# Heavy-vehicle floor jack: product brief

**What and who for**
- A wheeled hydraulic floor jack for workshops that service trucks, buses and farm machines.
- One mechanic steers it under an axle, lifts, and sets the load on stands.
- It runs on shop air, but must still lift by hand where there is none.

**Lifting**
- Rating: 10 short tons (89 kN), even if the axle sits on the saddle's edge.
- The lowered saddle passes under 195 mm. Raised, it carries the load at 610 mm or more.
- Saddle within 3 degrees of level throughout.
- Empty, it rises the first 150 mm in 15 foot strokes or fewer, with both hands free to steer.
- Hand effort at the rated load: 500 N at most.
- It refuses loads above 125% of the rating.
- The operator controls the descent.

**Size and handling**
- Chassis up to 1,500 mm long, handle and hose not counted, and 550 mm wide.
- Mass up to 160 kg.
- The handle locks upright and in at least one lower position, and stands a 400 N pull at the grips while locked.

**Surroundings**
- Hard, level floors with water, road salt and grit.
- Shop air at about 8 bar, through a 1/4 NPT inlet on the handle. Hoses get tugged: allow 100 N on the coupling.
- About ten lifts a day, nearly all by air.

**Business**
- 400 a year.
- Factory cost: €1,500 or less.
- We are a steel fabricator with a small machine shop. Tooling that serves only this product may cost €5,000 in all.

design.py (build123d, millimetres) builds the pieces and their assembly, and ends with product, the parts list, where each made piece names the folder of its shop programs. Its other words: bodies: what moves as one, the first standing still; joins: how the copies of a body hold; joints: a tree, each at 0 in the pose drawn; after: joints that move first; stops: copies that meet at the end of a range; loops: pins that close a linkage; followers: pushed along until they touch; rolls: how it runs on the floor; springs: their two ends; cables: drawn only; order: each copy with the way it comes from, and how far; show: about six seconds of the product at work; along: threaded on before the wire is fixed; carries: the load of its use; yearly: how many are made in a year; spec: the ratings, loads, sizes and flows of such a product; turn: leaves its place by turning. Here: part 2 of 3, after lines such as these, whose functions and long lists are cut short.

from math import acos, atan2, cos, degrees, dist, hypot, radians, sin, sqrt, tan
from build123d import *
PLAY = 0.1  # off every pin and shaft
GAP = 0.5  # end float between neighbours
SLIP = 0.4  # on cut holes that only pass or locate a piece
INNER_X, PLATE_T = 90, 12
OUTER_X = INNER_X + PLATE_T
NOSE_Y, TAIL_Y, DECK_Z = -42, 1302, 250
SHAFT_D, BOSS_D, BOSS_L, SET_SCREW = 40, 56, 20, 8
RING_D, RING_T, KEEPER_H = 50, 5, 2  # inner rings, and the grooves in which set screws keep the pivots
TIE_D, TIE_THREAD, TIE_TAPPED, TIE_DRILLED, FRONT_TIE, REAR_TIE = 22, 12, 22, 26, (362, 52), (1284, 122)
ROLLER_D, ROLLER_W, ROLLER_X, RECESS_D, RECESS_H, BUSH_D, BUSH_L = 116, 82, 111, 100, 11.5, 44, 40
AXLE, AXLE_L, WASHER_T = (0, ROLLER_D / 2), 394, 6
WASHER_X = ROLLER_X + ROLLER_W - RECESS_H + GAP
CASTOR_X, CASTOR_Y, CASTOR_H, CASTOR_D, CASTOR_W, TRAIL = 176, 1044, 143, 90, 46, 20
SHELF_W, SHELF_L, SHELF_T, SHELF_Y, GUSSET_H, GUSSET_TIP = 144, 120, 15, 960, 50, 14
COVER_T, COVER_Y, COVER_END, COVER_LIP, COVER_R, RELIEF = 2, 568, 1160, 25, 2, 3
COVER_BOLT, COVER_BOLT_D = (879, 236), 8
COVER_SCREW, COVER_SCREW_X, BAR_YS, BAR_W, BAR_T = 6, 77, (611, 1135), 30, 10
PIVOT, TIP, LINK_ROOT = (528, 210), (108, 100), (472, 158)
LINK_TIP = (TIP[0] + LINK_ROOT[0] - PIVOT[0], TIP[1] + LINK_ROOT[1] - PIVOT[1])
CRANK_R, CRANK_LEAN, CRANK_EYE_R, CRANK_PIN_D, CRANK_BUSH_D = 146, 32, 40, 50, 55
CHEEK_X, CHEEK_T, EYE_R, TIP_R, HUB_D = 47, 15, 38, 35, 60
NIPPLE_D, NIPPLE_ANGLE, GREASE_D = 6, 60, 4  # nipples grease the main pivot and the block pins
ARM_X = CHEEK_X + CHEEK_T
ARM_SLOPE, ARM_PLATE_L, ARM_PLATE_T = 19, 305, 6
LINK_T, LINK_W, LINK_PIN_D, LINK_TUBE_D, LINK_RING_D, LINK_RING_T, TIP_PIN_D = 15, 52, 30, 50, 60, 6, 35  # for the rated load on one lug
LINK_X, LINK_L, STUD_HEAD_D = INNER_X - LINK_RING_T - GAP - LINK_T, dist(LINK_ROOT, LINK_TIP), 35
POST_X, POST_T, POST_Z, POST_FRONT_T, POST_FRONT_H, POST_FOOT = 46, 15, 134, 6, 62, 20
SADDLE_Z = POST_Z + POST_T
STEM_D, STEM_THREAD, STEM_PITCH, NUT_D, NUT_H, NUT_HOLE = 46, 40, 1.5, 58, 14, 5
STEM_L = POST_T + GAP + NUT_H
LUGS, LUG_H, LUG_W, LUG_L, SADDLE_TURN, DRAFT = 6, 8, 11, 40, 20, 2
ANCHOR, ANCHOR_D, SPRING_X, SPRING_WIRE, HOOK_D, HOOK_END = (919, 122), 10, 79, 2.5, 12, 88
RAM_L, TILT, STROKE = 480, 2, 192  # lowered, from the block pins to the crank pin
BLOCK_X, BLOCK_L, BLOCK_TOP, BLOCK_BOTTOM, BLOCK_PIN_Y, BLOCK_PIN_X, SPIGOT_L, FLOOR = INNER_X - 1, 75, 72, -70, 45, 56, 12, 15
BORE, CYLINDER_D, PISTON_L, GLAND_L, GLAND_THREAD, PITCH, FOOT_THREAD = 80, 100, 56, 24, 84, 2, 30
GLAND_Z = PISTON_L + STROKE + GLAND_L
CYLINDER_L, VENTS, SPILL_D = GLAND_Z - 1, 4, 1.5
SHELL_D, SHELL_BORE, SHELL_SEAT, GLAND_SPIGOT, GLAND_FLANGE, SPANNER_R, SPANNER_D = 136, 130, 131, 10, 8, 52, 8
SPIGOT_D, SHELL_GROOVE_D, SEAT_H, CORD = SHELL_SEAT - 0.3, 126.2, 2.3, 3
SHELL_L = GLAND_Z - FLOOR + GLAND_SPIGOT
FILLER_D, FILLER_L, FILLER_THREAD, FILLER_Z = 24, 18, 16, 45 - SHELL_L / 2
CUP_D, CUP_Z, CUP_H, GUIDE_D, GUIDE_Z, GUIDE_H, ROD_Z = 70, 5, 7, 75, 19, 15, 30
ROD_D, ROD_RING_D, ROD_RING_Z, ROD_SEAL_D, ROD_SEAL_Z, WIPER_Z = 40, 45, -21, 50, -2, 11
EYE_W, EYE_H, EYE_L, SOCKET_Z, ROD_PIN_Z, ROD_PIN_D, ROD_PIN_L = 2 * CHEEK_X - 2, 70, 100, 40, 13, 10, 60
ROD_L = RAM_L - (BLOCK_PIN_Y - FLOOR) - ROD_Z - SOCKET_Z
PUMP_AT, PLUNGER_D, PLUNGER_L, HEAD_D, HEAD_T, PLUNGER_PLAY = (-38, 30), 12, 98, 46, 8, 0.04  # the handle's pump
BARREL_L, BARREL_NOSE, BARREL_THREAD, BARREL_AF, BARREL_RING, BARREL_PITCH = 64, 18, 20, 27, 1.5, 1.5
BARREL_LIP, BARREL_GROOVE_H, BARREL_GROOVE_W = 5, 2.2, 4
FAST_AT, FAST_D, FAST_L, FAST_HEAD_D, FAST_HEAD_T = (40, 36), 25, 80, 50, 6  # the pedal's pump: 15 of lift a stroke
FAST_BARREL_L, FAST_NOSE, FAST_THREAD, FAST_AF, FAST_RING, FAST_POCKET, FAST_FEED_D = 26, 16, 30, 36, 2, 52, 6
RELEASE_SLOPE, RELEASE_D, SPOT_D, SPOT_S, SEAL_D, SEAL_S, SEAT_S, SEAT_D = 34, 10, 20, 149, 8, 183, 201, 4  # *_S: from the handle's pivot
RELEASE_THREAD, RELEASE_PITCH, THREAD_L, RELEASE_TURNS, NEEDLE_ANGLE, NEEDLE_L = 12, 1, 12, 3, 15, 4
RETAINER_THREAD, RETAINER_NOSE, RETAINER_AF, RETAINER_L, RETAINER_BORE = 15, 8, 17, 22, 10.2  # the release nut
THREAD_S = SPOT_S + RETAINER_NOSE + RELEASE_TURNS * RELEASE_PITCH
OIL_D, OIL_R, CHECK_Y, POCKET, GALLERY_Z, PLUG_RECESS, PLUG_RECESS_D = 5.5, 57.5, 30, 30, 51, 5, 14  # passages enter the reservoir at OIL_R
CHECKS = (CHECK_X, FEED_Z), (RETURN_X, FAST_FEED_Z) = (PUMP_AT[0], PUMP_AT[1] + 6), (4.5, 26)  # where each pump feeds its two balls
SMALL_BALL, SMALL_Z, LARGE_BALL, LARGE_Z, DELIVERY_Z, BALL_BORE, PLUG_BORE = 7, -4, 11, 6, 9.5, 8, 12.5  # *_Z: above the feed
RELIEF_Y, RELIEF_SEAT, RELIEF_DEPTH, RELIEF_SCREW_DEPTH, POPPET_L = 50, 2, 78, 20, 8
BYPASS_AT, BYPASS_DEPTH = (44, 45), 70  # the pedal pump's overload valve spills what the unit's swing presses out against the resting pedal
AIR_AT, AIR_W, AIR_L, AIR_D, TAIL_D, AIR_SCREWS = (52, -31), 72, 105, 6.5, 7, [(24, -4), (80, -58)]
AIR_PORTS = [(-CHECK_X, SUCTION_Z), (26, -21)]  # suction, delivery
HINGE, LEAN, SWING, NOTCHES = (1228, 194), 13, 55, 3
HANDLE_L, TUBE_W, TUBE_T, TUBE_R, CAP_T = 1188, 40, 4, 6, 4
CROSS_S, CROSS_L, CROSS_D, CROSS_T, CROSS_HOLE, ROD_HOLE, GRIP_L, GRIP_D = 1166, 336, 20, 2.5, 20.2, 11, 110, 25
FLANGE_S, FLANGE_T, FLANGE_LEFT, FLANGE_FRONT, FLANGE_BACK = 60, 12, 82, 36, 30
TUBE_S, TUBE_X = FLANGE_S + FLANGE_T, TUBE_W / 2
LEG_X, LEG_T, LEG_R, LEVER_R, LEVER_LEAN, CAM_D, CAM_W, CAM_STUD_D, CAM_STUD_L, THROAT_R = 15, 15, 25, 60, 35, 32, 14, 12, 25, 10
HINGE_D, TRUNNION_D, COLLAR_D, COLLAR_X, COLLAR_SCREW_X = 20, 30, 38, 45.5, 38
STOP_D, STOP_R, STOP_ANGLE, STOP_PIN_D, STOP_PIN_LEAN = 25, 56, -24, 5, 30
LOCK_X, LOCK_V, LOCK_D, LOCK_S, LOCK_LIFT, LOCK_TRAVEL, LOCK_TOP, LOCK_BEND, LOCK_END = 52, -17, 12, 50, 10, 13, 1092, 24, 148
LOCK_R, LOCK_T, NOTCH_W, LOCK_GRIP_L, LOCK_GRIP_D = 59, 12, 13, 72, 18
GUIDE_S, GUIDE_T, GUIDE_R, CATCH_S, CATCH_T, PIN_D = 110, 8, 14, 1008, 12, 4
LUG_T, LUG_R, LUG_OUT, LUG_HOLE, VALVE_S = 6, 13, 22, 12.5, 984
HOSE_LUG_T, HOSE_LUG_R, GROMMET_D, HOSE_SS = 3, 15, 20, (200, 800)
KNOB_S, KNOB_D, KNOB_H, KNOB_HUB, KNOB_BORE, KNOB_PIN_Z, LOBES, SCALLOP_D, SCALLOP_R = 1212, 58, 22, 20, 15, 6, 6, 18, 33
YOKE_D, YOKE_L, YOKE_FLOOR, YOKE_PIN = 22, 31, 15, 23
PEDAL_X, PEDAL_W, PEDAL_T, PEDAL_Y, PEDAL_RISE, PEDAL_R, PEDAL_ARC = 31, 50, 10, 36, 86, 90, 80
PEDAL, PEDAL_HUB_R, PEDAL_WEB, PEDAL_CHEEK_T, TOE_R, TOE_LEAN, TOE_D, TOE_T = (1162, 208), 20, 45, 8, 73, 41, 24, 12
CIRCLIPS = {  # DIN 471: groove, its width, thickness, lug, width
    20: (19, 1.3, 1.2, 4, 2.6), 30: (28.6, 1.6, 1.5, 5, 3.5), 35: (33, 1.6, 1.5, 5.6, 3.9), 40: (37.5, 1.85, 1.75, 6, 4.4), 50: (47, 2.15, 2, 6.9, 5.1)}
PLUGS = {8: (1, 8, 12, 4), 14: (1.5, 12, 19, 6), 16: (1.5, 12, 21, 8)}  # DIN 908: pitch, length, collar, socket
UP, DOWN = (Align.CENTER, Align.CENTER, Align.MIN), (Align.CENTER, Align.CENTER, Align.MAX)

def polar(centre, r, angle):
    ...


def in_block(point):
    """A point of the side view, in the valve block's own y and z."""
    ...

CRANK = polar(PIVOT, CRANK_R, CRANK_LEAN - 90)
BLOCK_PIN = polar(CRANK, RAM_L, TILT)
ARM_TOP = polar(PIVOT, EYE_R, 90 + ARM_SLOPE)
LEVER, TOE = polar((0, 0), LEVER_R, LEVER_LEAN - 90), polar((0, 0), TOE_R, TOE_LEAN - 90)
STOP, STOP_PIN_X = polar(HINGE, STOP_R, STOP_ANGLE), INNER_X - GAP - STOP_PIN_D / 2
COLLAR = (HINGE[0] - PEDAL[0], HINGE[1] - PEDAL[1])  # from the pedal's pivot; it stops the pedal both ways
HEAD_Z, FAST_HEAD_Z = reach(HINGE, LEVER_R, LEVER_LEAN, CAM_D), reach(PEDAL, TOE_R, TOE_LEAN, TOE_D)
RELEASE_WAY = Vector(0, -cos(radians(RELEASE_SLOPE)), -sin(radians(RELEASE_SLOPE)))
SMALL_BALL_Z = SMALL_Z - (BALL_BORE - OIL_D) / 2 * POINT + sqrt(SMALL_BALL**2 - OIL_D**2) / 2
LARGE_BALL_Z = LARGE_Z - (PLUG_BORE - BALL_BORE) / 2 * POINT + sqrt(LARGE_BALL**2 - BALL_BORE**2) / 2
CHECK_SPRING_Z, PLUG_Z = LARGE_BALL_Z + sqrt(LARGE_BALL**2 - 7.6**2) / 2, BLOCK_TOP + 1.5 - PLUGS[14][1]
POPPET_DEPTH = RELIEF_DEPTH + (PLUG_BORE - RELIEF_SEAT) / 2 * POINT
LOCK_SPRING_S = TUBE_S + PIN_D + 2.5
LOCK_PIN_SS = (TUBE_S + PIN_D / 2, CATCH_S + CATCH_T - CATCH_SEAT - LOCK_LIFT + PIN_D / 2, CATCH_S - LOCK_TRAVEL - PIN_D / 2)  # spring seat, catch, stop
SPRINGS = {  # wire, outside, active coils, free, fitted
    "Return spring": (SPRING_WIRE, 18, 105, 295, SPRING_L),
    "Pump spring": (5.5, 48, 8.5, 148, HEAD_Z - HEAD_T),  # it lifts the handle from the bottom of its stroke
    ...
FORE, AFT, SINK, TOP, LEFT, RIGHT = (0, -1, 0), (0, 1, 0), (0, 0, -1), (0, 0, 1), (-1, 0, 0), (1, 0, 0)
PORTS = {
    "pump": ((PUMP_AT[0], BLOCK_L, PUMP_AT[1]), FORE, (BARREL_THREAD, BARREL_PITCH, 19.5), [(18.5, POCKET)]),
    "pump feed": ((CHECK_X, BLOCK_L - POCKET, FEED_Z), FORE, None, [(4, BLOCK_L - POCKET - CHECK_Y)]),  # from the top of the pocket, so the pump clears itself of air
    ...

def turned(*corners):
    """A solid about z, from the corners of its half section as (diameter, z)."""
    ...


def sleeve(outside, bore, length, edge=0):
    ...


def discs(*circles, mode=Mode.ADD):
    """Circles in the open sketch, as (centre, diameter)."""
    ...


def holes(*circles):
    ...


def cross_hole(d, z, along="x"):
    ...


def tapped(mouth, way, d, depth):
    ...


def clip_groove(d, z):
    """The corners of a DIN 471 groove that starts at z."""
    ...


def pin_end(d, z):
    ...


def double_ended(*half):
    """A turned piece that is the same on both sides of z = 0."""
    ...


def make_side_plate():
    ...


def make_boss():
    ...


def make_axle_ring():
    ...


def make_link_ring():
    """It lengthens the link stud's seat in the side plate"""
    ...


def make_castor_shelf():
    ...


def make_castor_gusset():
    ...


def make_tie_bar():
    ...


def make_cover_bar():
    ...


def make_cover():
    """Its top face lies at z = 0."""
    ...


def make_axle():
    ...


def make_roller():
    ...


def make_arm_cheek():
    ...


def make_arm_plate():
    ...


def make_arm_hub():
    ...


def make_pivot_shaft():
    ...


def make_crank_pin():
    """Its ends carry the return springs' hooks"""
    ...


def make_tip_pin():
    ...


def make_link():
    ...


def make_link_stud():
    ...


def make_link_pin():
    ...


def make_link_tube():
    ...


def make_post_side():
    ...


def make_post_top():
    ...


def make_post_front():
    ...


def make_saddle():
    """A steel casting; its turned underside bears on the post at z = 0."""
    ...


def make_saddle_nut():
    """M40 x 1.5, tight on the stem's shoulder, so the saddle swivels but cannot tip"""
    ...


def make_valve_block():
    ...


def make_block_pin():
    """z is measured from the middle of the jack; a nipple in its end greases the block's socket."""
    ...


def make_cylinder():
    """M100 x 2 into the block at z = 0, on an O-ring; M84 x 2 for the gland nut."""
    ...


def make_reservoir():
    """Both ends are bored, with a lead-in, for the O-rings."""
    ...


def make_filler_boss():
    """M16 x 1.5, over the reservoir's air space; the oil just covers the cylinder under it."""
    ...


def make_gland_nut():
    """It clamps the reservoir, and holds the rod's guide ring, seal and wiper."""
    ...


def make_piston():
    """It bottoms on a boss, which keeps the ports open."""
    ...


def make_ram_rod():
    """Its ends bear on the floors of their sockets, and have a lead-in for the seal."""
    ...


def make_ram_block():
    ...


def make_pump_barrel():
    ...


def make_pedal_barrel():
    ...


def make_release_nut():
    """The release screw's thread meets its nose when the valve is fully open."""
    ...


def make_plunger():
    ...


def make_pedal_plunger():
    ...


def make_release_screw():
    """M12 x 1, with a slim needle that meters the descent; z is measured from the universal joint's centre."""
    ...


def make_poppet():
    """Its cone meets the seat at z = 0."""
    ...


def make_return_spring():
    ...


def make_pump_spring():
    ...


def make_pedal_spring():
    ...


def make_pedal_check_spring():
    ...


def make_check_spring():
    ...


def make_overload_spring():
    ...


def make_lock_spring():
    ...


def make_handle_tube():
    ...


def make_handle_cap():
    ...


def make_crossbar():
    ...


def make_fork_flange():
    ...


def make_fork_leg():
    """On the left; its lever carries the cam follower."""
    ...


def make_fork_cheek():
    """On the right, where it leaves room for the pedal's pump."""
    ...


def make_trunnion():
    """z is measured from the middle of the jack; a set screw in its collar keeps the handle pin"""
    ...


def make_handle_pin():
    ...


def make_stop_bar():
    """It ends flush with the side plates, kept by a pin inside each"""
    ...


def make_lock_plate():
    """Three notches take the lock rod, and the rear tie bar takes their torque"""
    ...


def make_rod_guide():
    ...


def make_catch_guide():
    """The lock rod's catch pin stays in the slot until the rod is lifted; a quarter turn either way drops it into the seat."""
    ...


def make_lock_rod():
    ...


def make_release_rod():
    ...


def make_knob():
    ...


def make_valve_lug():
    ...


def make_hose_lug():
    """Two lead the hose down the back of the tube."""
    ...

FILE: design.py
def make_pedal():
    with BuildPart() as part:
        with BuildLine() as path:
            Line((PEDAL_Y, 0), (PEDAL_Y, PEDAL_RISE))
            CenterArc((PEDAL_Y + PEDAL_R, PEDAL_RISE), PEDAL_R, 180, -PEDAL_ARC)
        with BuildSketch(Plane.XZ):
            with Locations((PEDAL_Y, PEDAL_W / 2)):
                Rectangle(PEDAL_T, PEDAL_W)
        sweep(path=path.line)
    return part.part

def toe_blank():
    front, back = PEDAL_Y - PEDAL_T / 2, PEDAL_Y + PEDAL_T / 2
    with BuildPart() as part:
        with BuildSketch():
            Polygon((front, PEDAL_WEB), polar((0, 0), PEDAL_HUB_R, 70), (0, -PEDAL_HUB_R), (TOE[0] - TOE_D / 2 + 2, -30), polar(TOE, TOE_D / 2, 165), polar(TOE, TOE_D / 2, 0),
                    polar(COLLAR, COLLAR_D / 2, -100), polar(COLLAR, COLLAR_D / 2 + 1, 180), (back, 0), (front, 0), align=None)
            discs(((0, 0), 2 * PEDAL_HUB_R), (TOE, TOE_D))
            holes(((0, 0), HINGE_D + PLAY), (COLLAR, COLLAR_D + SLIP))
        extrude(amount=TOE_T)
    return part.part


def make_pedal_toe():
    """It presses the pedal's plunger, and rests under the trunnion's collar"""
    with BuildPart() as part:
        add(toe_blank())
        cross_hole(STOP_PIN_D, TOE_T / 2, "y")
    return part.part


def make_pedal_cheek():
    """The pedal's second eye"""
    back = PEDAL_Y + PEDAL_T / 2
    with BuildPart() as part:
        with BuildSketch():
            Polygon((back, PEDAL_WEB), (back - 2 * PEDAL_T, PEDAL_WEB), polar((0, 0), PEDAL_HUB_R, 130), polar((0, 0), PEDAL_HUB_R, -70), (back, -5), align=None)
            Circle(PEDAL_HUB_R)
            holes(((0, 0), HINGE_D + SLIP))
        extrude(amount=PEDAL_CHEEK_T)
    return part.part


def make_pedal_shaft():
    """It is pinned to the pedal's toe and turns in the side plates: flush on the left, with a circlip on the right"""
    d = HINGE_D - PLAY
    with BuildPart() as part:
        add(turned((0, -OUTER_X), (d - 2, -OUTER_X), (d, 1 - OUTER_X), *clip_groove(HINGE_D, OUTER_X + GAP), *pin_end(d, OUTER_X + 5)))
        cross_hole(STOP_PIN_D, FAST_AT[0], "y")
    return part.part


# ---------------------------------------------------------------- Bought parts


def hexagon(across, z0, z1):
    with BuildPart() as part:
        with BuildSketch(Plane.XY.offset(z0)):
            RegularPolygon(across / 2, 6, major_radius=False)
        extrude(amount=z1 - z0)
    return part.part


def chamfered_hexagon(across, height):
    return hexagon(across, 0, height) & turned((0, 0), (2 * across, 0), (2 * across, height - 0.29 * across), (across, height), (0, height))


def make_bolt(d, length):
    across, height = {8: (13, 5.3), 10: (16, 6.4), 12: (18, 7.5)}[d]
    with BuildPart() as part:
        Cylinder(d / 2, length, align=DOWN)
        add(chamfered_hexagon(across, height))
    return part.part


def make_nut(d, across, height, collar=0):
    with BuildPart() as part:
        add(chamfered_hexagon(across, height))
        if collar:
            Cylinder(0.46 * across, height + collar, align=UP)
        Hole(d / 2)
    return part.part


def make_socket_screw(d, length, head_d, head_h, key, button=False):
    """Cap screws, button screws, port plugs and, without a head, set screws."""
    with BuildPart() as part:
        Cylinder(d / 2, length, align=DOWN)
        if head_h:
            Cylinder(head_d / 2, head_h, align=UP)
            fillet(part.edges().sort_by(Axis.Z)[-1], 0.8 * head_h if button else 0.5)
        add(hexagon(key, head_h - 0.7 * key, head_h), mode=Mode.SUBTRACT)
    return part.part


def make_plug(d):
    _, length, collar, key = PLUGS[d]
    return make_socket_screw(d, length, collar, 3, key)


def make_nipple():
    with BuildPart() as part:
        add(turned((0, -5.5), (NIPPLE_D, -5.5), (NIPPLE_D, 3), (4.9, 4.4), (4.9, 5.8), (6.5, 6.8), (6.5, 7.9), (3.2, 10.5), (0, 10.5)))
        add(hexagon(7, 0, 3), rotation=(0, 0, 30))
        tapped((0, 0, 3), SINK, 2.5, 9)
    return part.part


def make_grommet():
    """The lug lies in its groove, below z = 0."""
    with BuildPart() as part:
        with Locations((0, 0, 1), (0, 0, -HOSE_LUG_T - 1)):
            Cylinder(GROMMET_D / 2 + 2.5, 2)
        fillet(part.edges(), 0.8)
        Cylinder(GROMMET_D / 2, HOSE_LUG_T, align=DOWN)
        Hole(7.5)
    return part.part


def make_circlip(d):
    groove, _, thickness, lug, width = CIRCLIPS[d]
    with BuildPart() as part:
        with BuildSketch():
            discs(((0, 0.2 * width), groove + 1.6 * width))
            Rectangle(0.14 * d + 9, groove, align=(Align.CENTER, Align.MAX))
            Circle(groove / 2 + lug, mode=Mode.INTERSECT)
            Rectangle(0.14 * d, groove, align=(Align.CENTER, Align.MAX), mode=Mode.SUBTRACT)
            holes(((0, 0), groove), *[((s * (0.07 * d + 2.2), 0.8 - (groove + lug) / 2), 2) for s in (-1, 1)])
        extrude(amount=thickness)
    return part.part


def make_spring_pin(d, length):
    with BuildPart() as part:
        Cylinder(d / 2, length)
        Hole(0.3 * d)
        Box(0.12 * d, d, length, align=(Align.CENTER, Align.MAX, Align.CENTER), mode=Mode.SUBTRACT)
    return part.part


def make_o_ring(bore, cord):
    with BuildPart() as part:
        Torus((bore + cord) / 2, cord / 2)
    return part.part


def make_wiper():
    return turned((ROD_D + 2, 0), (ROD_SEAL_D, 0), (ROD_SEAL_D, 7), (ROD_D + 5, 7), (ROD_D + 1, 10), (ROD_D - 0.5, 10), (ROD_D + 2, 5))


def make_cup(inside, outside):
    """Its lips open toward z = 0."""
    middle = (inside + outside) / 2
    return turned((inside - 0.6, 1), (inside + 1, 0), (middle - 2, 0), (middle, 3), (middle + 2, 0), (outside - 1, 0), (outside + 0.6, 1), (outside - 0.2, CUP_H), (inside, CUP_H))


def make_split_ring(outside, bore, height):
    with BuildPart() as part:
        add(sleeve(outside, bore, height))
        Box(0.02 * bore, outside, height, align=(Align.CENTER, Align.MIN, Align.MIN), mode=Mode.SUBTRACT)
    return part.part


def make_ball(d):
    with BuildPart() as part:
        Sphere(d / 2)
    return part.part


def make_grip(bore, outside, length):
    """Its closed end lies above z = 0."""
    with BuildPart() as part:
        with Locations((0, 0, 2)):
            Cylinder(outside / 2, length, align=DOWN)
        fillet(part.edges().sort_by(Axis.Z)[-1], 3)
        Cylinder(0.97 * bore / 2, length, align=DOWN, mode=Mode.SUBTRACT)
    return part.part


def make_cam_stud():
    return turned((0, -CAM_STUD_L), (CAM_STUD_D, -CAM_STUD_L), (CAM_STUD_D, 0), (21, 0), (21, 2), (14, 2), (14, CAM_W - 1), (21, CAM_W - 1), (21, CAM_W + 1), (0, CAM_W + 1))


def make_cam_roller():
    return turned((21.2, 0.8), (CAM_D, 0.8), (CAM_D, CAM_W + 0.8), (21.2, CAM_W + 0.8), (21.2, CAM_W - 1.1), (14.1, CAM_W - 1.1), (14.1, 2.1), (21.2, 2.1))


def make_yoke():
    """Half of the universal joint, whose centre is the origin."""
    with BuildPart() as part:
        with BuildSketch(Plane.YZ):
            Circle(4)
            Polygon((-4, 0), (4, 0), (4, 10), (7, YOKE_FLOOR - 1), (-7, YOKE_FLOOR - 1), (-4, 10), align=None)
            holes(((0, 0), 4.1))
        extrude(amount=YOKE_D / 2, both=True)
        Box(14.2, YOKE_D, 2 * YOKE_L, mode=Mode.SUBTRACT)
        Cylinder(YOKE_D / 2, 2 * YOKE_L, mode=Mode.INTERSECT)
        with Locations((0, 0, YOKE_FLOOR - 1)):
            Cylinder(YOKE_D / 2, YOKE_L - YOKE_FLOOR + 1, align=UP)
        tapped((0, 0, YOKE_FLOOR), (0, 0, 1), RELEASE_D + 0.04, YOKE_L)
        cross_hole(PIN_D, YOKE_PIN)
    return part.part


def make_spider():
    with BuildPart() as part:
        for turn in ((0, 90, 0), (90, 0, 0)):
            Cylinder(2, YOKE_D - 1, rotation=turn)
        for size in ((14, 5, 5), (5, 14, 5)):
            Box(*size)
    return part.part


def make_air_pump():
    """Self-reversing air motor with its oil pump; z runs back from the valve block, x and y are the block's x and -z."""
    with BuildPart() as part:
        with BuildSketch():
            with Locations((AIR_AT[0], -AIR_AT[1])):
                RectangleRounded(AIR_W, AIR_W, 6)
            holes(*[((x, -z), 8.5) for x, z in AIR_SCREWS])
        extrude(amount=AIR_L)
        with Locations((AIR_AT[0], -AIR_AT[1], AIR_L)):
            Cylinder(22, 8, align=UP)  # silencer
            Cylinder(TAIL_D / 2, 26, align=UP)  # hose tail
        for x, z in AIR_PORTS:
            tapped((x, -z, 0), (0, 0, 1), 10.6, 1.4)
            tapped((x, -z, 0), (0, 0, 1), AIR_D, 12)
    return part.part

def make_air_valve():
    """It stands on its lug at z = 0; the inlet on top is 1/4 NPT."""
    with BuildPart() as part:
        add(turned((0, -32), (TAIL_D, -32), (TAIL_D, -18), (12, -18), (12, 0), (16, 0), (16, 4), (14, 4), (14, 34), (0, 34)))
        add(hexagon(16, 34, 50))
        tapped((0, 0, 50), SINK, 13.7, 12)
        Hole(2.5)
        with Locations((9, 0, 8)):
            Box(10, 4, 8)
        with Locations((11, 0, 8)):
            Cylinder(1.5, 9, rotation=(90, 0, 0))
    return part.part


def make_air_lever():
    with BuildPart() as part:
        with BuildSketch(Plane.XZ):
            with BuildLine(mode=Mode.PRIVATE) as path:
                ThreePointArc((11, 8), (25, 10), (32, 25))
            SlotArc(path.edge(), 5)
            holes(((11, 8), 3.1))
        extrude(amount=4.5, both=True)
        Box(34, 4.2, 40, mode=Mode.SUBTRACT)
    return part.part


def make_coupler_plug():
    with BuildPart() as part:
        add(turned((0, -9), (13.7, -9), (13.7, 0), (11.8, 0), (11.8, 14), (8, 15), (8, 18), (11, 19), (11, 22), (8, 23), (8, 28), (0, 28)))
        add(hexagon(14, 0, 6))
        Hole(2.5)
    return part.part


def make_castor_head():
    return turned((0, -26), (28, -26), (28, -22.2), (20, -22.2), (20, -12), (70, -12), (70, -3), (64, 0), (16, 0), (16, 35), (14, 36), (0, 36))


def make_castor_fork():
    axle, width = (TRAIL, CASTOR_D / 2 - CASTOR_H), CASTOR_W + 16
    with BuildPart() as part:
        with BuildSketch(Plane.XZ):
            Polygon((-30, -16), (-30, -30), polar(axle, 15, 200), polar(axle, 15, 0), (28, -30), (28, -16), align=None)
            discs((axle, 30))
        extrude(amount=width / 2, both=True)
        Box(200, CASTOR_W + 4, 2 * CASTOR_H, mode=Mode.SUBTRACT)
        with Locations((0, 0, -12.2)):
            add(turned((20.2, 0), (70, 0), (88, -4), (88, -9.8), (20.2, -9.8)))
        with Locations((axle[0], 0, axle[1])):
            Cylinder(8, width + 6, rotation=(90, 0, 0))
    return part.part


def make_castor_wheel():
    half = CASTOR_W / 2
    return double_ended((16.2, half + 1.8), (32, half + 1.8), (36, 8), (CASTOR_D - 18, 8), (CASTOR_D - 12, half), (CASTOR_D - 4, half), (CASTOR_D, half - 2))


# ---------------------------------------------------------------- Places

SIDES = (-1, 1)


def side(x, at=(0, 0)):
    """For a piece drawn in side view, with its left face at x."""
    return Plane((x, *at), x_dir=(0, 1, 0), z_dir=(1, 0, 0)).location


def pair(x, thickness, at=(0, 0)):
    return [side(-x - thickness, at), side(x, at)]


def outward(x, at):
    """On both sides, with z pointing away from the middle and x forward."""
    return [Plane((s * x, *at), x_dir=(0, -1, 0), z_dir=(s, 0, 0)).location for s in SIDES]


def aimed(x, start, end):
    """From one point of the side view toward another."""
    return Plane((x, *start), x_dir=(1, 0, 0), z_dir=(0, end[0] - start[0], end[1] - start[1])).location


def mouth_of(port, lift=0):
    mouth, way = PORTS[port][:2]
    return BLOCK * Plane(mouth, z_dir=-Vector(way)).location * Pos(Z=lift)


def spot(place, x=0, y=0, z=0):
    return list((place * Pos(x, y, z)).position)


def heading(place, x=0, y=0, z=1):
    return list((place * Pos(x, y, z)).position - place.position)


BLOCK = Pos(0, *BLOCK_PIN) * Rot(X=TILT) * Pos(Y=-BLOCK_PIN_Y)
RAM = BLOCK * Pos(Y=FLOOR) * Rot(X=90)
GLAND, EYE = RAM * Pos(Z=GLAND_Z), RAM * Pos(Z=ROD_Z + ROD_L + SOCKET_Z)
SHELL = RAM * Pos(Z=FLOOR + SHELL_L / 2) * Rot(Z=90)
FILLER = SHELL * Pos(SHELL_BORE / 2 - 1, 0, FILLER_Z) * Rot(Y=90)
AIR, PUMP, FAST = (BLOCK * Pos(x, BLOCK_L, z) * Rot(X=-90) for x, z in ((0, 0), PUMP_AT, FAST_AT))
BARREL, FAST_BARREL = PUMP * Pos(Z=BARREL_RING), FAST * Pos(Z=FAST_RING)
OVERLOAD, BYPASS = mouth_of("overload"), mouth_of("bypass")
BYPASS_BALL, BYPASS_SPRING = BYPASS * Pos(Z=LARGE_BALL_Z - LARGE_Z - BYPASS_DEPTH), BYPASS * Pos(Z=PLUG_Z - BLOCK_TOP) * Rot(X=180)
CHECK, FAST_CHECK = (BLOCK * Pos(x, CHECK_Y, z) for x, z in CHECKS)
VALVE_PORTS, PASSAGES = ("check valves 1", "check valves 2", "overload", "bypass"), ("gallery", "drain", "riser")
STOP_BAR = side(0, STOP) * Rot(Z=90 + STOP_PIN_LEAN)  # its pins are driven from above, onto an anvil in the open tail
RELEASE = BLOCK * Plane((0, *in_block(HINGE)), x_dir=(1, 0, 0), z_dir=RELEASE_WAY).location
HANDLE = Pos(0, *HINGE) * Rot(X=-LEAN)
KNOB = HANDLE * Rot(Z=90)
LOCK = HANDLE * Pos(-LOCK_X, LOCK_V)
VALVE = HANDLE * Pos(TUBE_X + LUG_OUT, 0, VALVE_S + LUG_T)
CAM = outward(LEG_X, polar(HINGE, LEVER_R, LEVER_LEAN - 90))[0]
LINK = Rot(Z=degrees(atan2(LINK_ROOT[1] - LINK_TIP[1], LINK_ROOT[0] - LINK_TIP[0]))) * Pos(LINK_L / 2)
BOSSES = [*outward(OUTER_X, PIVOT), *outward(OUTER_X, AXLE), *[at * Rot(Z=180) for at in outward(OUTER_X, BLOCK_PIN)]]
HUB = side(0, PIVOT) * Rot(Z=NIPPLE_ANGLE)
HOSE_LUGS = [HANDLE * Pos(0, TUBE_X + LUG_OUT, s) * Rot(Z=90) for s in HOSE_SS]
CASTORS = [Pos(s * CASTOR_X, CASTOR_Y, CASTOR_H) * Rot(Z=-90) for s in SIDES]
WHEELS = [castor * Pos(TRAIL, 0, CASTOR_D / 2 - CASTOR_H) * Rot(X=90) for castor in CASTORS]
RETURNS = [aimed(s * SPRING_X, ANCHOR, CRANK) * Pos(Z=-(ANCHOR_D + SPRING_WIRE) / 2) * Rot(Z=90) for s in SIDES]

if __name__ == "__main__":
    plate, boss, shelf, gusset, tie, link = make_side_plate(), make_boss(), make_castor_shelf(), make_castor_gusset(), make_tie_bar(), make_link()
    clip = {d: make_circlip(d) for d in CIRCLIPS}
    pin, yoke, keeper = make_spring_pin(PIN_D, 20), make_yoke(), Rot(Y=90) * make_socket_screw(SET_SCREW, 10, 0, 0, 4)
    assembly = Compound(children=[
        *[at * plate for at in pair(INNER_X, PLATE_T)],  # Side plate
        *[at * boss for at in BOSSES],  # Boss
        *[at * make_axle_ring() for at in pair(INNER_X - RING_T, RING_T, AXLE)],  # Axle ring
        *[at * make_link_ring() for at in pair(INNER_X - LINK_RING_T, LINK_RING_T, LINK_ROOT)],  # Link ring
        Pos(-OUTER_X, SHELF_Y, CASTOR_H + SHELF_T) * Rot(Y=180) * shelf,  # Castor shelf-1
        Pos(OUTER_X, SHELF_Y, CASTOR_H) * shelf,  # Castor shelf-2
        Pos(-OUTER_X, SHELF_Y, CASTOR_H) * Rot(Z=180) * Rot(X=90) * gusset,  # Castor gusset-1
        Pos(OUTER_X, SHELF_Y + PLATE_T, CASTOR_H) * Rot(X=90) * gusset,  # Castor gusset-2
        *[Pos(0, y, DECK_Z - COVER_T) * make_cover_bar() for y in BAR_YS],  # Cover bar
        *[side(0, at) * tie for at in (FRONT_TIE, REAR_TIE)],  # Tie bar
        *[at * make_bolt(TIE_THREAD, 30) for centre in (FRONT_TIE, REAR_TIE) for at in outward(OUTER_X, centre)],  # Tie bolt
        Pos(Z=DECK_Z) * make_cover(),  # Cover-1
        *[at * make_bolt(COVER_BOLT_D, 16) for at in outward(OUTER_X, COVER_BOLT)],  # Cover bolt
        *[Pos(s * COVER_SCREW_X, y, DECK_Z) * make_socket_screw(COVER_SCREW, 10, 10.5, 3.3, 4, True) for y in BAR_YS for s in SIDES],  # Cover screw
        side(0, AXLE) * make_axle(),  # Axle-1
        *[at * make_roller() for at in outward(ROLLER_X, AXLE)],  # Roller
        *[at * sleeve(BUSH_D, SHAFT_D, BUSH_L) for at in outward(ROLLER_X + (ROLLER_W - BUSH_L) / 2, AXLE)],  # Roller bush
        *[at * sleeve(56, SHAFT_D, WASHER_T) for at in outward(WASHER_X, AXLE)],  # Roller washer
        *[at * clip[40] for at in outward(WASHER_X + WASHER_T, AXLE)],  # Circlip 40
        *[at * Pos(SHAFT_D / 2 - PLAY / 2 + 8, 0, BOSS_L / 2) * Rot(Y=90) * make_socket_screw(SET_SCREW, 8, 0, 0, 4) for at in outward(OUTER_X, AXLE)],  # Axle screw
        *[at * Pos(SHAFT_D / 2 - KEEPER_H + 10, 0, BOSS_L / 2) * keeper for at in BOSSES[:2] + BOSSES[4:]],  # Pivot screw
        *[at * make_castor_head() for at in CASTORS],  # Castor head
        *[at * make_castor_fork() for at in CASTORS],  # Castor fork
        *[at * make_castor_wheel() for at in WHEELS],  # Castor wheel
        *[at * Pos(Z=SHELF_T) * make_nut(16, 24, 14.8, 4.8) for at in CASTORS],  # Castor nut
        *[at * make_arm_cheek() for at in pair(CHEEK_X, CHEEK_T)],  # Arm cheek
        Pos(0, *ARM_TOP) * Rot(X=ARM_SLOPE) * make_arm_plate(),  # Arm plate-1
        HUB * Pos(Z=GAP - INNER_X) * make_arm_hub(),  # Arm hub-1
        *[at * make_nipple() for at in (HUB * Pos(HUB_D / 2) * Rot(Y=90), *outward(OUTER_X + BOSS_L, BLOCK_PIN))],  # Grease nipple
        side(0, PIVOT) * make_pivot_shaft(),  # Pivot shaft-1
        side(0, CRANK) * make_crank_pin(),  # Crank pin-1
        *[at * clip[50] for at in outward(ARM_X + GAP, CRANK)],  # Circlip 50
        side(0, TIP) * make_tip_pin(),  # Tip pin-1
        *[at * clip[35] for at in outward(ARM_X + GAP, TIP)],  # Circlip 35
        *[at * LINK * link for at in pair(LINK_X, LINK_T, LINK_TIP)],  # Link
        *[at * make_link_stud() for at in outward(OUTER_X, LINK_ROOT)],  # Link stud
        side(0, LINK_TIP) * make_link_pin(),  # Link pin-1
        *[at * clip[30] for at in outward(LINK_X + LINK_T + GAP, LINK_TIP) + outward(LINK_X - GAP - CIRCLIPS[30][2], LINK_ROOT)],  # Circlip 30
        *[at * make_post_side() for at in pair(POST_X - POST_T, POST_T)],  # Post side
        Pos(0, TIP[0], POST_Z) * make_post_top(),  # Post top-1
        Pos(0, TIP[0] - POST_X, POST_Z) * Rot(X=90) * make_post_front(),  # Post front-1
        side(GAP - LINK_X, LINK_TIP) * make_link_tube(),  # Link tube-1
        Pos(0, TIP[0], SADDLE_Z) * Rot(Z=SADDLE_TURN) * make_saddle(),  # Saddle-1
        Pos(0, TIP[0], SADDLE_Z - STEM_L) * make_saddle_nut(),  # Saddle nut-1
        *[at * make_bolt(ANCHOR_D, 30) for at in outward(OUTER_X, ANCHOR)],  # Anchor bolt
        *[at * make_return_spring() for at in RETURNS],  # Return spring
        BLOCK * make_valve_block(),  # Valve block-1
        *[at * make_block_pin() for at in outward(0, BLOCK_PIN)],  # Block pin
        RAM * make_cylinder(),  # Cylinder-1
        RAM * Pos(Z=SEAT_H / 2) * make_o_ring(82, CORD),  # Cylinder O-ring-1
        SHELL * make_reservoir(),  # Reservoir-1
        *[at * make_o_ring(126, CORD) for at in (RAM * Pos(Z=FLOOR + 6), GLAND * Pos(Z=5))],  # Reservoir O-ring
        FILLER * make_filler_boss(),  # Filler boss-1
        FILLER * Pos(Z=FILLER_L) * sleeve(20, 16.2, 1.5),  # Filler ring-1
        FILLER * Pos(Z=FILLER_L + 1.5) * make_plug(FILLER_THREAD),  # Filler plug-1
        GLAND * make_gland_nut(),  # Gland nut-1
        GLAND * Pos(Z=ROD_RING_Z + 0.1) * make_split_ring(ROD_RING_D, ROD_D, GUIDE_H),  # Rod ring-1
        GLAND * Pos(Z=ROD_SEAL_Z + 1) * make_cup(ROD_D, ROD_SEAL_D),  # Rod seal-1
        GLAND * Pos(Z=WIPER_Z) * make_wiper(),  # Wiper-1
        RAM * make_piston(),  # Piston-1
        RAM * Pos(Z=CUP_Z + 1) * make_cup(CUP_D, BORE),  # Piston cup-1
        RAM * Pos(Z=GUIDE_Z + 0.1) * make_split_ring(BORE - 0.06, GUIDE_D, GUIDE_H),  # Guide ring-1
        RAM * Pos(Z=ROD_Z + ROD_L / 2) * make_ram_rod(),  # Ram rod-1
        EYE * make_ram_block(),  # Ram block-1
        *[at * sleeve(CRANK_BUSH_D, CRANK_PIN_D, BUSH_L) for at in outward(EYE_W / 2 - BUSH_L, CRANK)],  # Crank bush
        *[RAM * Pos(Z=ROD_Z + z) * Rot(X=90) * make_spring_pin(ROD_PIN_D, ROD_PIN_L) for z in (ROD_PIN_Z, ROD_L - ROD_PIN_Z)],  # Ram pin
        PUMP * sleeve(26, 20.2, BARREL_RING),  # Barrel ring-1
        BARREL * make_pump_barrel(),  # Pump barrel-1
        BARREL * Pos(Z=BARREL_L - BARREL_LIP - 2.5) * make_o_ring(11.8, 2.65),  # Plunger O-ring-1
        BARREL * Pos(Z=BARREL_L - BARREL_LIP - 1) * make_split_ring(PLUNGER_D + 2 * BARREL_GROOVE_H, PLUNGER_D, 1),  # Backup ring-1
        PUMP * make_pump_spring(),  # Pump spring-1
        PUMP * Pos(Z=HEAD_Z) * make_plunger(),  # Plunger-1
        FAST * sleeve(36, 30.2, FAST_RING),  # Pedal barrel ring-1
        FAST_BARREL * make_pedal_barrel(),  # Pedal barrel-1
        FAST_BARREL * Pos(Z=FAST_BARREL_L - BARREL_LIP - 2) * make_o_ring(24.6, 2.65),  # Pedal O-ring-1
        FAST * make_pedal_spring(),  # Pedal spring-1
        FAST * Pos(Z=FAST_HEAD_Z) * make_pedal_plunger(),  # Pedal plunger-1
        *[at * Pos(Z=SMALL_BALL_Z) * make_ball(SMALL_BALL) for at in (CHECK, FAST_CHECK)],  # Suction ball
        *[at * Pos(Z=LARGE_BALL_Z) * make_ball(LARGE_BALL) for at in (CHECK, FAST_CHECK)],  # Delivery ball
        CHECK * Pos(Z=CHECK_SPRING_Z) * make_check_spring(),  # Check spring-1
        FAST_CHECK * Pos(Z=CHECK_SPRING_Z) * make_pedal_check_spring(),  # Pedal check spring-1
        OVERLOAD * Pos(Z=-POPPET_DEPTH) * make_poppet(),  # Poppet-1

        BYPASS_BALL * make_ball(LARGE_BALL),  # Bypass ball-1
        *[at * make_overload_spring() for at in (OVERLOAD * Pos(Z=POPPET_L - POPPET_DEPTH), BYPASS_SPRING)],  # Overload spring
        OVERLOAD * Pos(Z=8 - RELIEF_SCREW_DEPTH) * make_socket_screw(14, 8, 0, 0, 6),  # Overload screw-1
        *[mouth_of(port) * sleeve(18, 14.2, 1.5) for port in VALVE_PORTS],  # Valve ring
        *[mouth_of(port, 1.5) * make_plug(14) for port in VALVE_PORTS],  # Valve plug
        *[mouth_of(port) * sleeve(12, 8.2, 1) for port in PASSAGES],  # Passage ring
        *[mouth_of(port, 1) * make_plug(8) for port in PASSAGES],  # Passage plug
        mouth_of("pedal feed") * make_socket_screw(8, 8, 0, 0, 4),  # Feed plug-1
        AIR * make_air_pump(),  # Air pump-1
        *[AIR * Pos(x, -z, 0.7) * make_o_ring(7, 1.8) for x, z in AIR_PORTS],  # Air pump O-ring
        *[AIR * Pos(x, -z, AIR_L) * sleeve(14.8, 8.1, 2) for x, z in AIR_SCREWS],  # Air pump washer
        *[AIR * Pos(x, -z, AIR_L + 2) * make_socket_screw(8, 120, 13, 8, 6) for x, z in AIR_SCREWS],  # Air pump screw
        RELEASE * make_release_screw(),  # Release screw-1
        mouth_of("release nut") * make_release_nut(),  # Release nut-1
        RELEASE * Pos(Z=SEAL_S + 1.2) * make_o_ring(5, 1.8),  # Release O-ring-1
        *[at * yoke for at in (RELEASE, KNOB)],  # Joint yoke
        KNOB * make_spider(),  # Joint spider-1
        KNOB * make_release_rod(),  # Release rod-1
        KNOB * Pos(Z=KNOB_S) * make_knob(),  # Knob-1
        *[at * Pos(Z=s) * Rot(Y=90) * pin for at, s in ((RELEASE, YOKE_PIN), (KNOB, YOKE_PIN), (KNOB, KNOB_S + KNOB_PIN_Z))],  # Release pin
        HANDLE * make_handle_tube(),  # Handle tube-1
        HANDLE * Pos(Z=HANDLE_L - CAP_T) * make_handle_cap(),  # Handle cap-1
        HANDLE * Pos(Z=CROSS_S) * Rot(Y=90) * Rot(Z=90) * make_crossbar(),  # Crossbar-1
        *[HANDLE * Pos(s * CROSS_L / 2, 0, CROSS_S) * Rot(Y=s * 90) * make_grip(CROSS_D, GRIP_D, GRIP_L) for s in SIDES],  # Grip
        HANDLE * Pos(Z=FLANGE_S) * make_fork_flange(),  # Fork flange-1
        side(-LEG_X - LEG_T, HINGE) * make_fork_leg(),  # Fork leg-1
        side(LEG_X, HINGE) * make_fork_cheek(),  # Fork cheek-1
        *[at * make_trunnion() for at in outward(0, HINGE)],  # Trunnion
        *[at * make_handle_pin() for at in outward(OUTER_X + GAP, HINGE)],  # Handle pin
        *[at * Rot(Z=180) * Pos(HINGE_D / 2 - KEEPER_H + 10) * keeper for at in outward(COLLAR_SCREW_X, HINGE)],  # Collar screw
        CAM * Pos(Z=LEG_T) * make_cam_stud(),  # Cam stud-1
        CAM * Pos(Z=LEG_T) * make_cam_roller(),  # Cam roller-1
        CAM * Pos(Z=-2.5) * sleeve(21.1, 12.2, 2.5),  # Cam washer-1
        CAM * Pos(Z=-2.5) * Rot(X=180) * make_nut(CAM_STUD_D, 18, 6),  # Cam nut-1
        STOP_BAR * make_stop_bar(),  # Stop bar-1
        *[STOP_BAR * Pos(Z=s * STOP_PIN_X) * Rot(Y=90) * make_spring_pin(STOP_PIN_D, 32) for s in SIDES],  # Stop pin
        side(-COLLAR_X - GAP - LOCK_T, HINGE) * make_lock_plate(),  # Lock plate-1
        HANDLE * Pos(Z=GUIDE_S) * make_rod_guide(),  # Rod guide-1
        HANDLE * Pos(Z=CATCH_S) * make_catch_guide(),  # Catch guide-1
        LOCK * make_lock_rod(),  # Lock rod-1
        *[LOCK * Pos(x, 0, s) * turn * pin for s, x, turn in zip(LOCK_PIN_SS, (0, -4, 0), (Rot(X=90), Rot(Y=90), Rot(X=90)))],  # Lock pin
        LOCK * Pos(Z=LOCK_SPRING_S - 2.5) * sleeve(24, 13, 2.5),  # Lock washer-1
        LOCK * Pos(Z=LOCK_SPRING_S) * make_lock_spring(),  # Lock spring-1
        LOCK * Pos(LOCK_X - LOCK_END, 0, LOCK_TOP) * Rot(Y=-90) * make_grip(LOCK_D, LOCK_GRIP_D, LOCK_GRIP_L),  # Lock grip-1
        VALVE * Pos(Z=-LUG_T) * make_valve_lug(),  # Valve lug-1
        *[at * make_hose_lug() for at in HOSE_LUGS],  # Hose lug
        *[at * Pos(Z=HOSE_LUG_T) * make_grommet() for at in HOSE_LUGS],  # Grommet
        VALVE * make_air_valve(),  # Air valve-1
        VALVE * make_air_lever(),  # Air lever-1
        VALVE * Pos(Z=-LUG_T) * Rot(X=180) * make_nut(12, 18, 6),  # Valve nut-1
        VALVE * Pos(Z=50) * make_coupler_plug(),  # Coupler plug-1
        side(PEDAL_X, PEDAL) * make_pedal(),  # Pedal-1
        side(FAST_AT[0] - TOE_T / 2, PEDAL) * make_pedal_toe(),  # Pedal toe-1
        side(PEDAL_X + PEDAL_W, PEDAL) * make_pedal_cheek(),  # Pedal cheek-1
        side(0, PEDAL) * make_pedal_shaft(),  # Pedal shaft-1
        Pos(FAST_AT[0], *PEDAL) * make_spring_pin(STOP_PIN_D, 2 * PEDAL_HUB_R),  # Pedal pin-1
        side(OUTER_X + GAP, PEDAL) * clip[20],  # Circlip 20-1
    ])


# ---------------------------------------------------------------- Product

GREY, RED, ZINC, STEEL, BLACK, CHROME = "#4a5559 paint", "#c22f38 paint", "zinc steel", "steel", "blackened steel", "chrome"
S355, ALLOY, STRONG = "structural steel S355", "alloy steel 42CrMo4", "wear steel 450 HB"
CASTOR = "heavy-duty swivel castor 90 x 46, iron wheel, stem M16 x 36, 2000 kg"
U_JOINT = "universal joint DIN 808 E 10 x 22"
AIR_VALVE = "lever air valve, 1/4 NPT inlet, hose 6, 12 bar"
CAM_FOLLOWER = "cam follower KRV 32, 32 x 14, stud 12 x 25, M12x1.5"
BUSH = "mild steel strip with sintered bronze and PTFE lining"
ACROSS, BACKWARD = [1, 0, 0], [-1, 0, 0]
ALONG_HANDLE = heading(HANDLE)


def made(material, finish, *names, **more):
    return {name: {"folder": name.lower().replace(" ", "_"), "material": material, "finish": finish, **more} for name in names}


def bought(name, material=ZINC, finish=ZINC, **more):
    return {"bought": name, "material": material, "finish": finish, **more}


def thread(male, d, pitch, start, end):
    return {"male": male, "d": d, "pitch": pitch, "from": [0, 0, start], "to": [0, 0, end]}


def port_thread(port):
    mouth, way, (d, pitch, depth), _ = PORTS[port]
    return {"male": False, "d": d, "pitch": pitch, "from": list(mouth), "to": list(Vector(mouth) + Vector(way) * depth)}


def plug(d, kind="screw plug DIN908"):
    return bought(f"{kind} M{d}x{PLUGS[d][0]}, steel", threads=[thread(True, d, PLUGS[d][0], -PLUGS[d][0], -PLUGS[d][1])])


def copies(name, *numbers):
    return [f"{name}-{n}" for n in numbers]


def both(*names):
    return [f"{name}-{n}" for name in names for n in (1, 2)]


def one(*names):
    return [f"{name}-1" for name in names]


def hinge(name, on, moves, at, axis=BACKWARD, **more):
    return {"name": name, "type": "hinge", "on": on, "moves": moves, "at": at if len(at) == 3 else [0, *at], "axis": axis, **more}


def slide(name, place, travel, start=0, **more):
    """In the power unit, along the z of a place."""
    return {"name": name, "type": "slide", "on": "power unit", "moves": name, "at": spot(place), "axis": heading(place), "range": [start, travel], **more}


def spring(name, on, foot, moves, head):
    return {"copy": name, "from": [on, foot], "to": [moves, head]}


def put(names, way, travel):
    """One step for each copy, all from the same side."""
    return [{"put": [name], "from": list(way), "travel": travel} for name in names]


def put_sides(names, travel, inward=1):
    """Left and right copies in turn, each from its own side."""
    return [{"put": [name], "from": [inward * SIDES[n % 2], 0, 0], "travel": travel} for n, name in enumerate(names)]


def group(name, first, *steps):
    return [{"group": name, "steps": [{"put": [first]}, *[step for some in steps for step in some]]}]


def welds(base, *others):
    return [[base, other, "weld"] for other in others]  # MIG fillets


RELEASE_OUT, HANDLE_BACK = heading(RELEASE, z=-1), heading(HANDLE, 0, 1, 0)
AHEAD, BEHIND, ABOVE, BELOW = heading(RAM), heading(PUMP), heading(BLOCK), heading(BLOCK, z=-1)  # in the power unit
product = {
    "name": "Long-chassis air/hydraulic service jack, 10 ton",
    "yearly": 400,
    "pieces": {
        **made(STRONG, GREY, "Side plate", "Link ring", "Castor shelf", "Arm cheek", "Link", "Post top"),
        **made(STRONG, GREY, "Fork leg", "Fork cheek", "Lock plate", "Pedal toe"),
        **made(S355, GREY, "Boss", "Axle ring", "Castor gusset", "Cover bar", "Tie bar", "Arm plate", "Link tube", "Post side", "Post front", "Handle tube", "Handle cap",
               "Crossbar", "Fork flange", "Trunnion", "Rod guide", "Catch guide", "Valve lug", "Hose lug", "Pedal", "Pedal cheek", "Reservoir", "Filler boss"),
        **made("steel DC01", GREY, "Cover"),
        **made(ALLOY, GREY, "Axle", "Arm hub", "Pivot shaft", "Block pin", "Link stud", "Handle pin", "Stop bar", "Pedal shaft"),
        **made(ALLOY, BLACK, "Crank pin", "Tip pin", "Link pin", "Ram block"),
        **made(ALLOY, STEEL, "Piston", "Plunger", "Pedal plunger", "Poppet"),
        **made(ALLOY, CHROME, "Ram rod"),
        **made(ALLOY, RED, "Saddle", threads=[thread(True, STEM_THREAD, STEM_PITCH, -STEM_L, NUT_H - STEM_L - 3)]),
        **made(ALLOY, BLACK, "Saddle nut", threads=[thread(False, STEM_THREAD, STEM_PITCH, 0, NUT_H)]),
        **made("steel C45", STEEL, "Roller", inside=GREY),
        **made(ALLOY, ZINC, "Lock rod"),
        **made("mild steel S235", ZINC, "Release rod"),
        **made("aluminium 6061-T6", "aluminium", "Knob"),
        **made("spring steel", BLACK, *SPRINGS),
        **made(ALLOY, BLACK, "Valve block", threads=[*map(port_thread, ("pump", "pedal pump", "release", "release nut")),
               {"male": False, "d": CYLINDER_D, "pitch": PITCH, "from": [0, -SPIGOT_L, 0], "to": [0, FLOOR - 5, 0]}]),
        **made(ALLOY, STEEL, "Cylinder", threads=[thread(True, CYLINDER_D, PITCH, 0, FOOT_THREAD), thread(False, GLAND_THREAD, PITCH, CYLINDER_L - GLAND_L + PITCH, CYLINDER_L - PITCH)]),
        **made(ALLOY, BLACK, "Gland nut", threads=[thread(True, GLAND_THREAD, PITCH, -GLAND_L, -2 * PITCH)]),
        **made(ALLOY, BLACK, "Pump barrel", threads=[thread(True, BARREL_THREAD, BARREL_PITCH, -BARREL_NOSE, -2 * BARREL_PITCH)]),
        **made(ALLOY, BLACK, "Pedal barrel", threads=[thread(True, FAST_THREAD, BARREL_PITCH, -FAST_NOSE, -2 * BARREL_PITCH)]),
        **made(ALLOY, BLACK, "Release nut", threads=[thread(True, RETAINER_THREAD, RELEASE_PITCH, -RETAINER_NOSE, -2 * RELEASE_PITCH)]),
        **made(ALLOY, BLACK, "Release screw", threads=[thread(True, RELEASE_THREAD, RELEASE_PITCH, THREAD_S, THREAD_S + THREAD_L)]),
        # The frame's bolts, the set screws and the nuts of saddle and release go in with thread locker
        "Tie bolt": {"bought": "ISO4017 M12x30", "finish": GREY},
        "Anchor bolt": {"bought": "ISO4017 M10x30", "finish": GREY},
        **{name: {"bought": size} for name, size in {
            "Cover bolt": "ISO4017 M8x16", "Cover screw": "ISO7380 M6x10", "Axle screw": "ISO4026 M8x8", "Pivot screw": "ISO4026 M8x10", "Collar screw": "ISO4026 M8x10",
            "Air pump screw": "ISO4762 M8x120", "Castor nut": "ISO7040 M16", "Valve nut": "ISO4035 M12", "Cam nut": "ISO4035 M12x1.5",
            "Lock washer": "ISO7089 M12", "Suction ball": "BALL 7", "Delivery ball": "BALL 11", "Bypass ball": "BALL 11"}.items()},
        **{f"{name} O-ring": bought(f"O-ring {size}, NBR 90", "rubber NBR", "black rubber") for name, size in {
            "Cylinder": "82x3", "Reservoir": "126x3", "Plunger": "11.8x2.65", "Pedal": "24.6x2.65", "Air pump": "7x1.8", "Release": "5x1.8"}.items()},
        **{f"Circlip {d}": bought(f"shaft circlip DIN 471 {d} x {t}, groove {root} x {width}", "spring steel", BLACK, flexible=True) for d, (root, width, t, _, _) in CIRCLIPS.items()},
        **{f"{name} ring": bought(f"solid sealing ring DIN 7603 {size}, copper", "copper, annealed", "copper") for name, size in {
            "Barrel": "20 x 26 x 1.5", "Pedal barrel": "30 x 36 x 2", "Valve": "14 x 18 x 1.5", "Passage": "8 x 12 x 1", "Filler": "16 x 20 x 1.5"}.items()},
        **{f"{name} pin": bought(f"slotted spring pin ISO 8752 {size}, heavy duty", "spring steel", BLACK) for name, size in {
            "Ram": "10 x 60", "Release": "4 x 20", "Lock": "4 x 20", "Stop": "5 x 32", "Pedal": "5 x 40"}.items()},
        **{f"{name} washer": bought(f"spring lock washer {size}", "spring steel", BLACK) for name, size in {
            "Air pump": "M8, DIN 127 B, 8.1 x 14.8 x 2", "Cam": "M12, DIN 127 B, 12.2 x 21.1 x 2.5"}.items()},
        "Valve plug": plug(14), "Passage plug": plug(8), "Filler plug": plug(FILLER_THREAD, "breather plug"),  # its vent is inside it
        "Feed plug": bought("taper screw plug DIN906 M8x1, steel, hexagon socket 4", threads=[{**thread(True, 8, 1, 0, -8), "taper": "1:16"}]),
        "Overload screw": bought("set screw DIN 913 M14x1.5 x 8, with locking patch", threads=[thread(True, 14, 1.5, 0, -8)]),
        "Grease nipple": bought("grease nipple M6, DIN 71412 A, straight", threads=[thread(True, NIPPLE_D, 1, 0, -5.5)]),
        "Grommet": bought("rubber grommet for a 20 mm hole, 20 x 15, 3 mm panel", "rubber", "black rubber", flexible=True),
        "Roller bush": bought("wrapped composite bush 40 x 44 x 40", BUSH, "tin-plated steel"),
        "Crank bush": bought("wrapped composite bush 50 x 55 x 40", BUSH, "tin-plated steel"),
        "Roller washer": bought("washer for pins ISO 8738 40 x 56 x 6"),
        "Piston cup": bought("hydraulic piston seal 70 x 80 x 7, polyurethane u-cup with anti-extrusion ring, 700 bar", "TPU", "blue plastic"),
        "Rod seal": bought("hydraulic rod seal 40 x 50 x 7, polyurethane u-cup, 400 bar", "TPU", "blue plastic"),
        "Wiper": bought("press-in rod wiper 40 x 50 x 7/10", "rubber NBR", "black rubber"),
        "Guide ring": bought("piston guide ring 75 x 80 x 15, split", "phenolic laminate", "brown plastic"),
        "Rod ring": bought("rod guide ring 40 x 45 x 15, split", "phenolic laminate", "brown plastic"),
        "Backup ring": bought("back-up ring 12 x 16.4 x 1, split", "PTFE", "white plastic", flexible=True),
        "Grip": bought("vinyl handle grip 20 x 110", "TPE", "#b5323c plastic"),
        "Lock grip": bought("vinyl handle grip 12 x 72", "TPE", "#b5323c plastic"),
        "Castor head": bought(CASTOR, threads=[thread(True, 16, 2, 0, 36)]),
        "Castor fork": bought(CASTOR, STEEL, GREY),
        "Castor wheel": bought(CASTOR, "cast iron", GREY),
        "Cam stud": bought(CAM_FOLLOWER, "bearing steel 100Cr6", STEEL, threads=[thread(True, CAM_STUD_D, 1.5, -12, -CAM_STUD_L)]),
        "Cam roller": bought(CAM_FOLLOWER, "bearing steel 100Cr6", STEEL),
        "Joint yoke": bought(U_JOINT, STEEL, BLACK),
        "Joint spider": bought(U_JOINT, STEEL, BLACK),
        "Air pump": bought("air-driven oil pump 100:1 with check valves, 700 bar relief valve and silencer, 8 bar air", "aluminium", "aluminium", grams=1300),
        "Air valve": bought(AIR_VALVE, "brass", "brass", threads=[thread(True, 12, 1.75, 0, -18), thread(False, 13.7, 1.411, 38, 50)]),
        "Air lever": bought(AIR_VALVE, STEEL, BLACK),
        "Coupler plug": bought("air coupler plug ISO 6150 B, 1/4 NPT male", threads=[thread(True, 13.7, 1.411, 0, -9)]),
    },
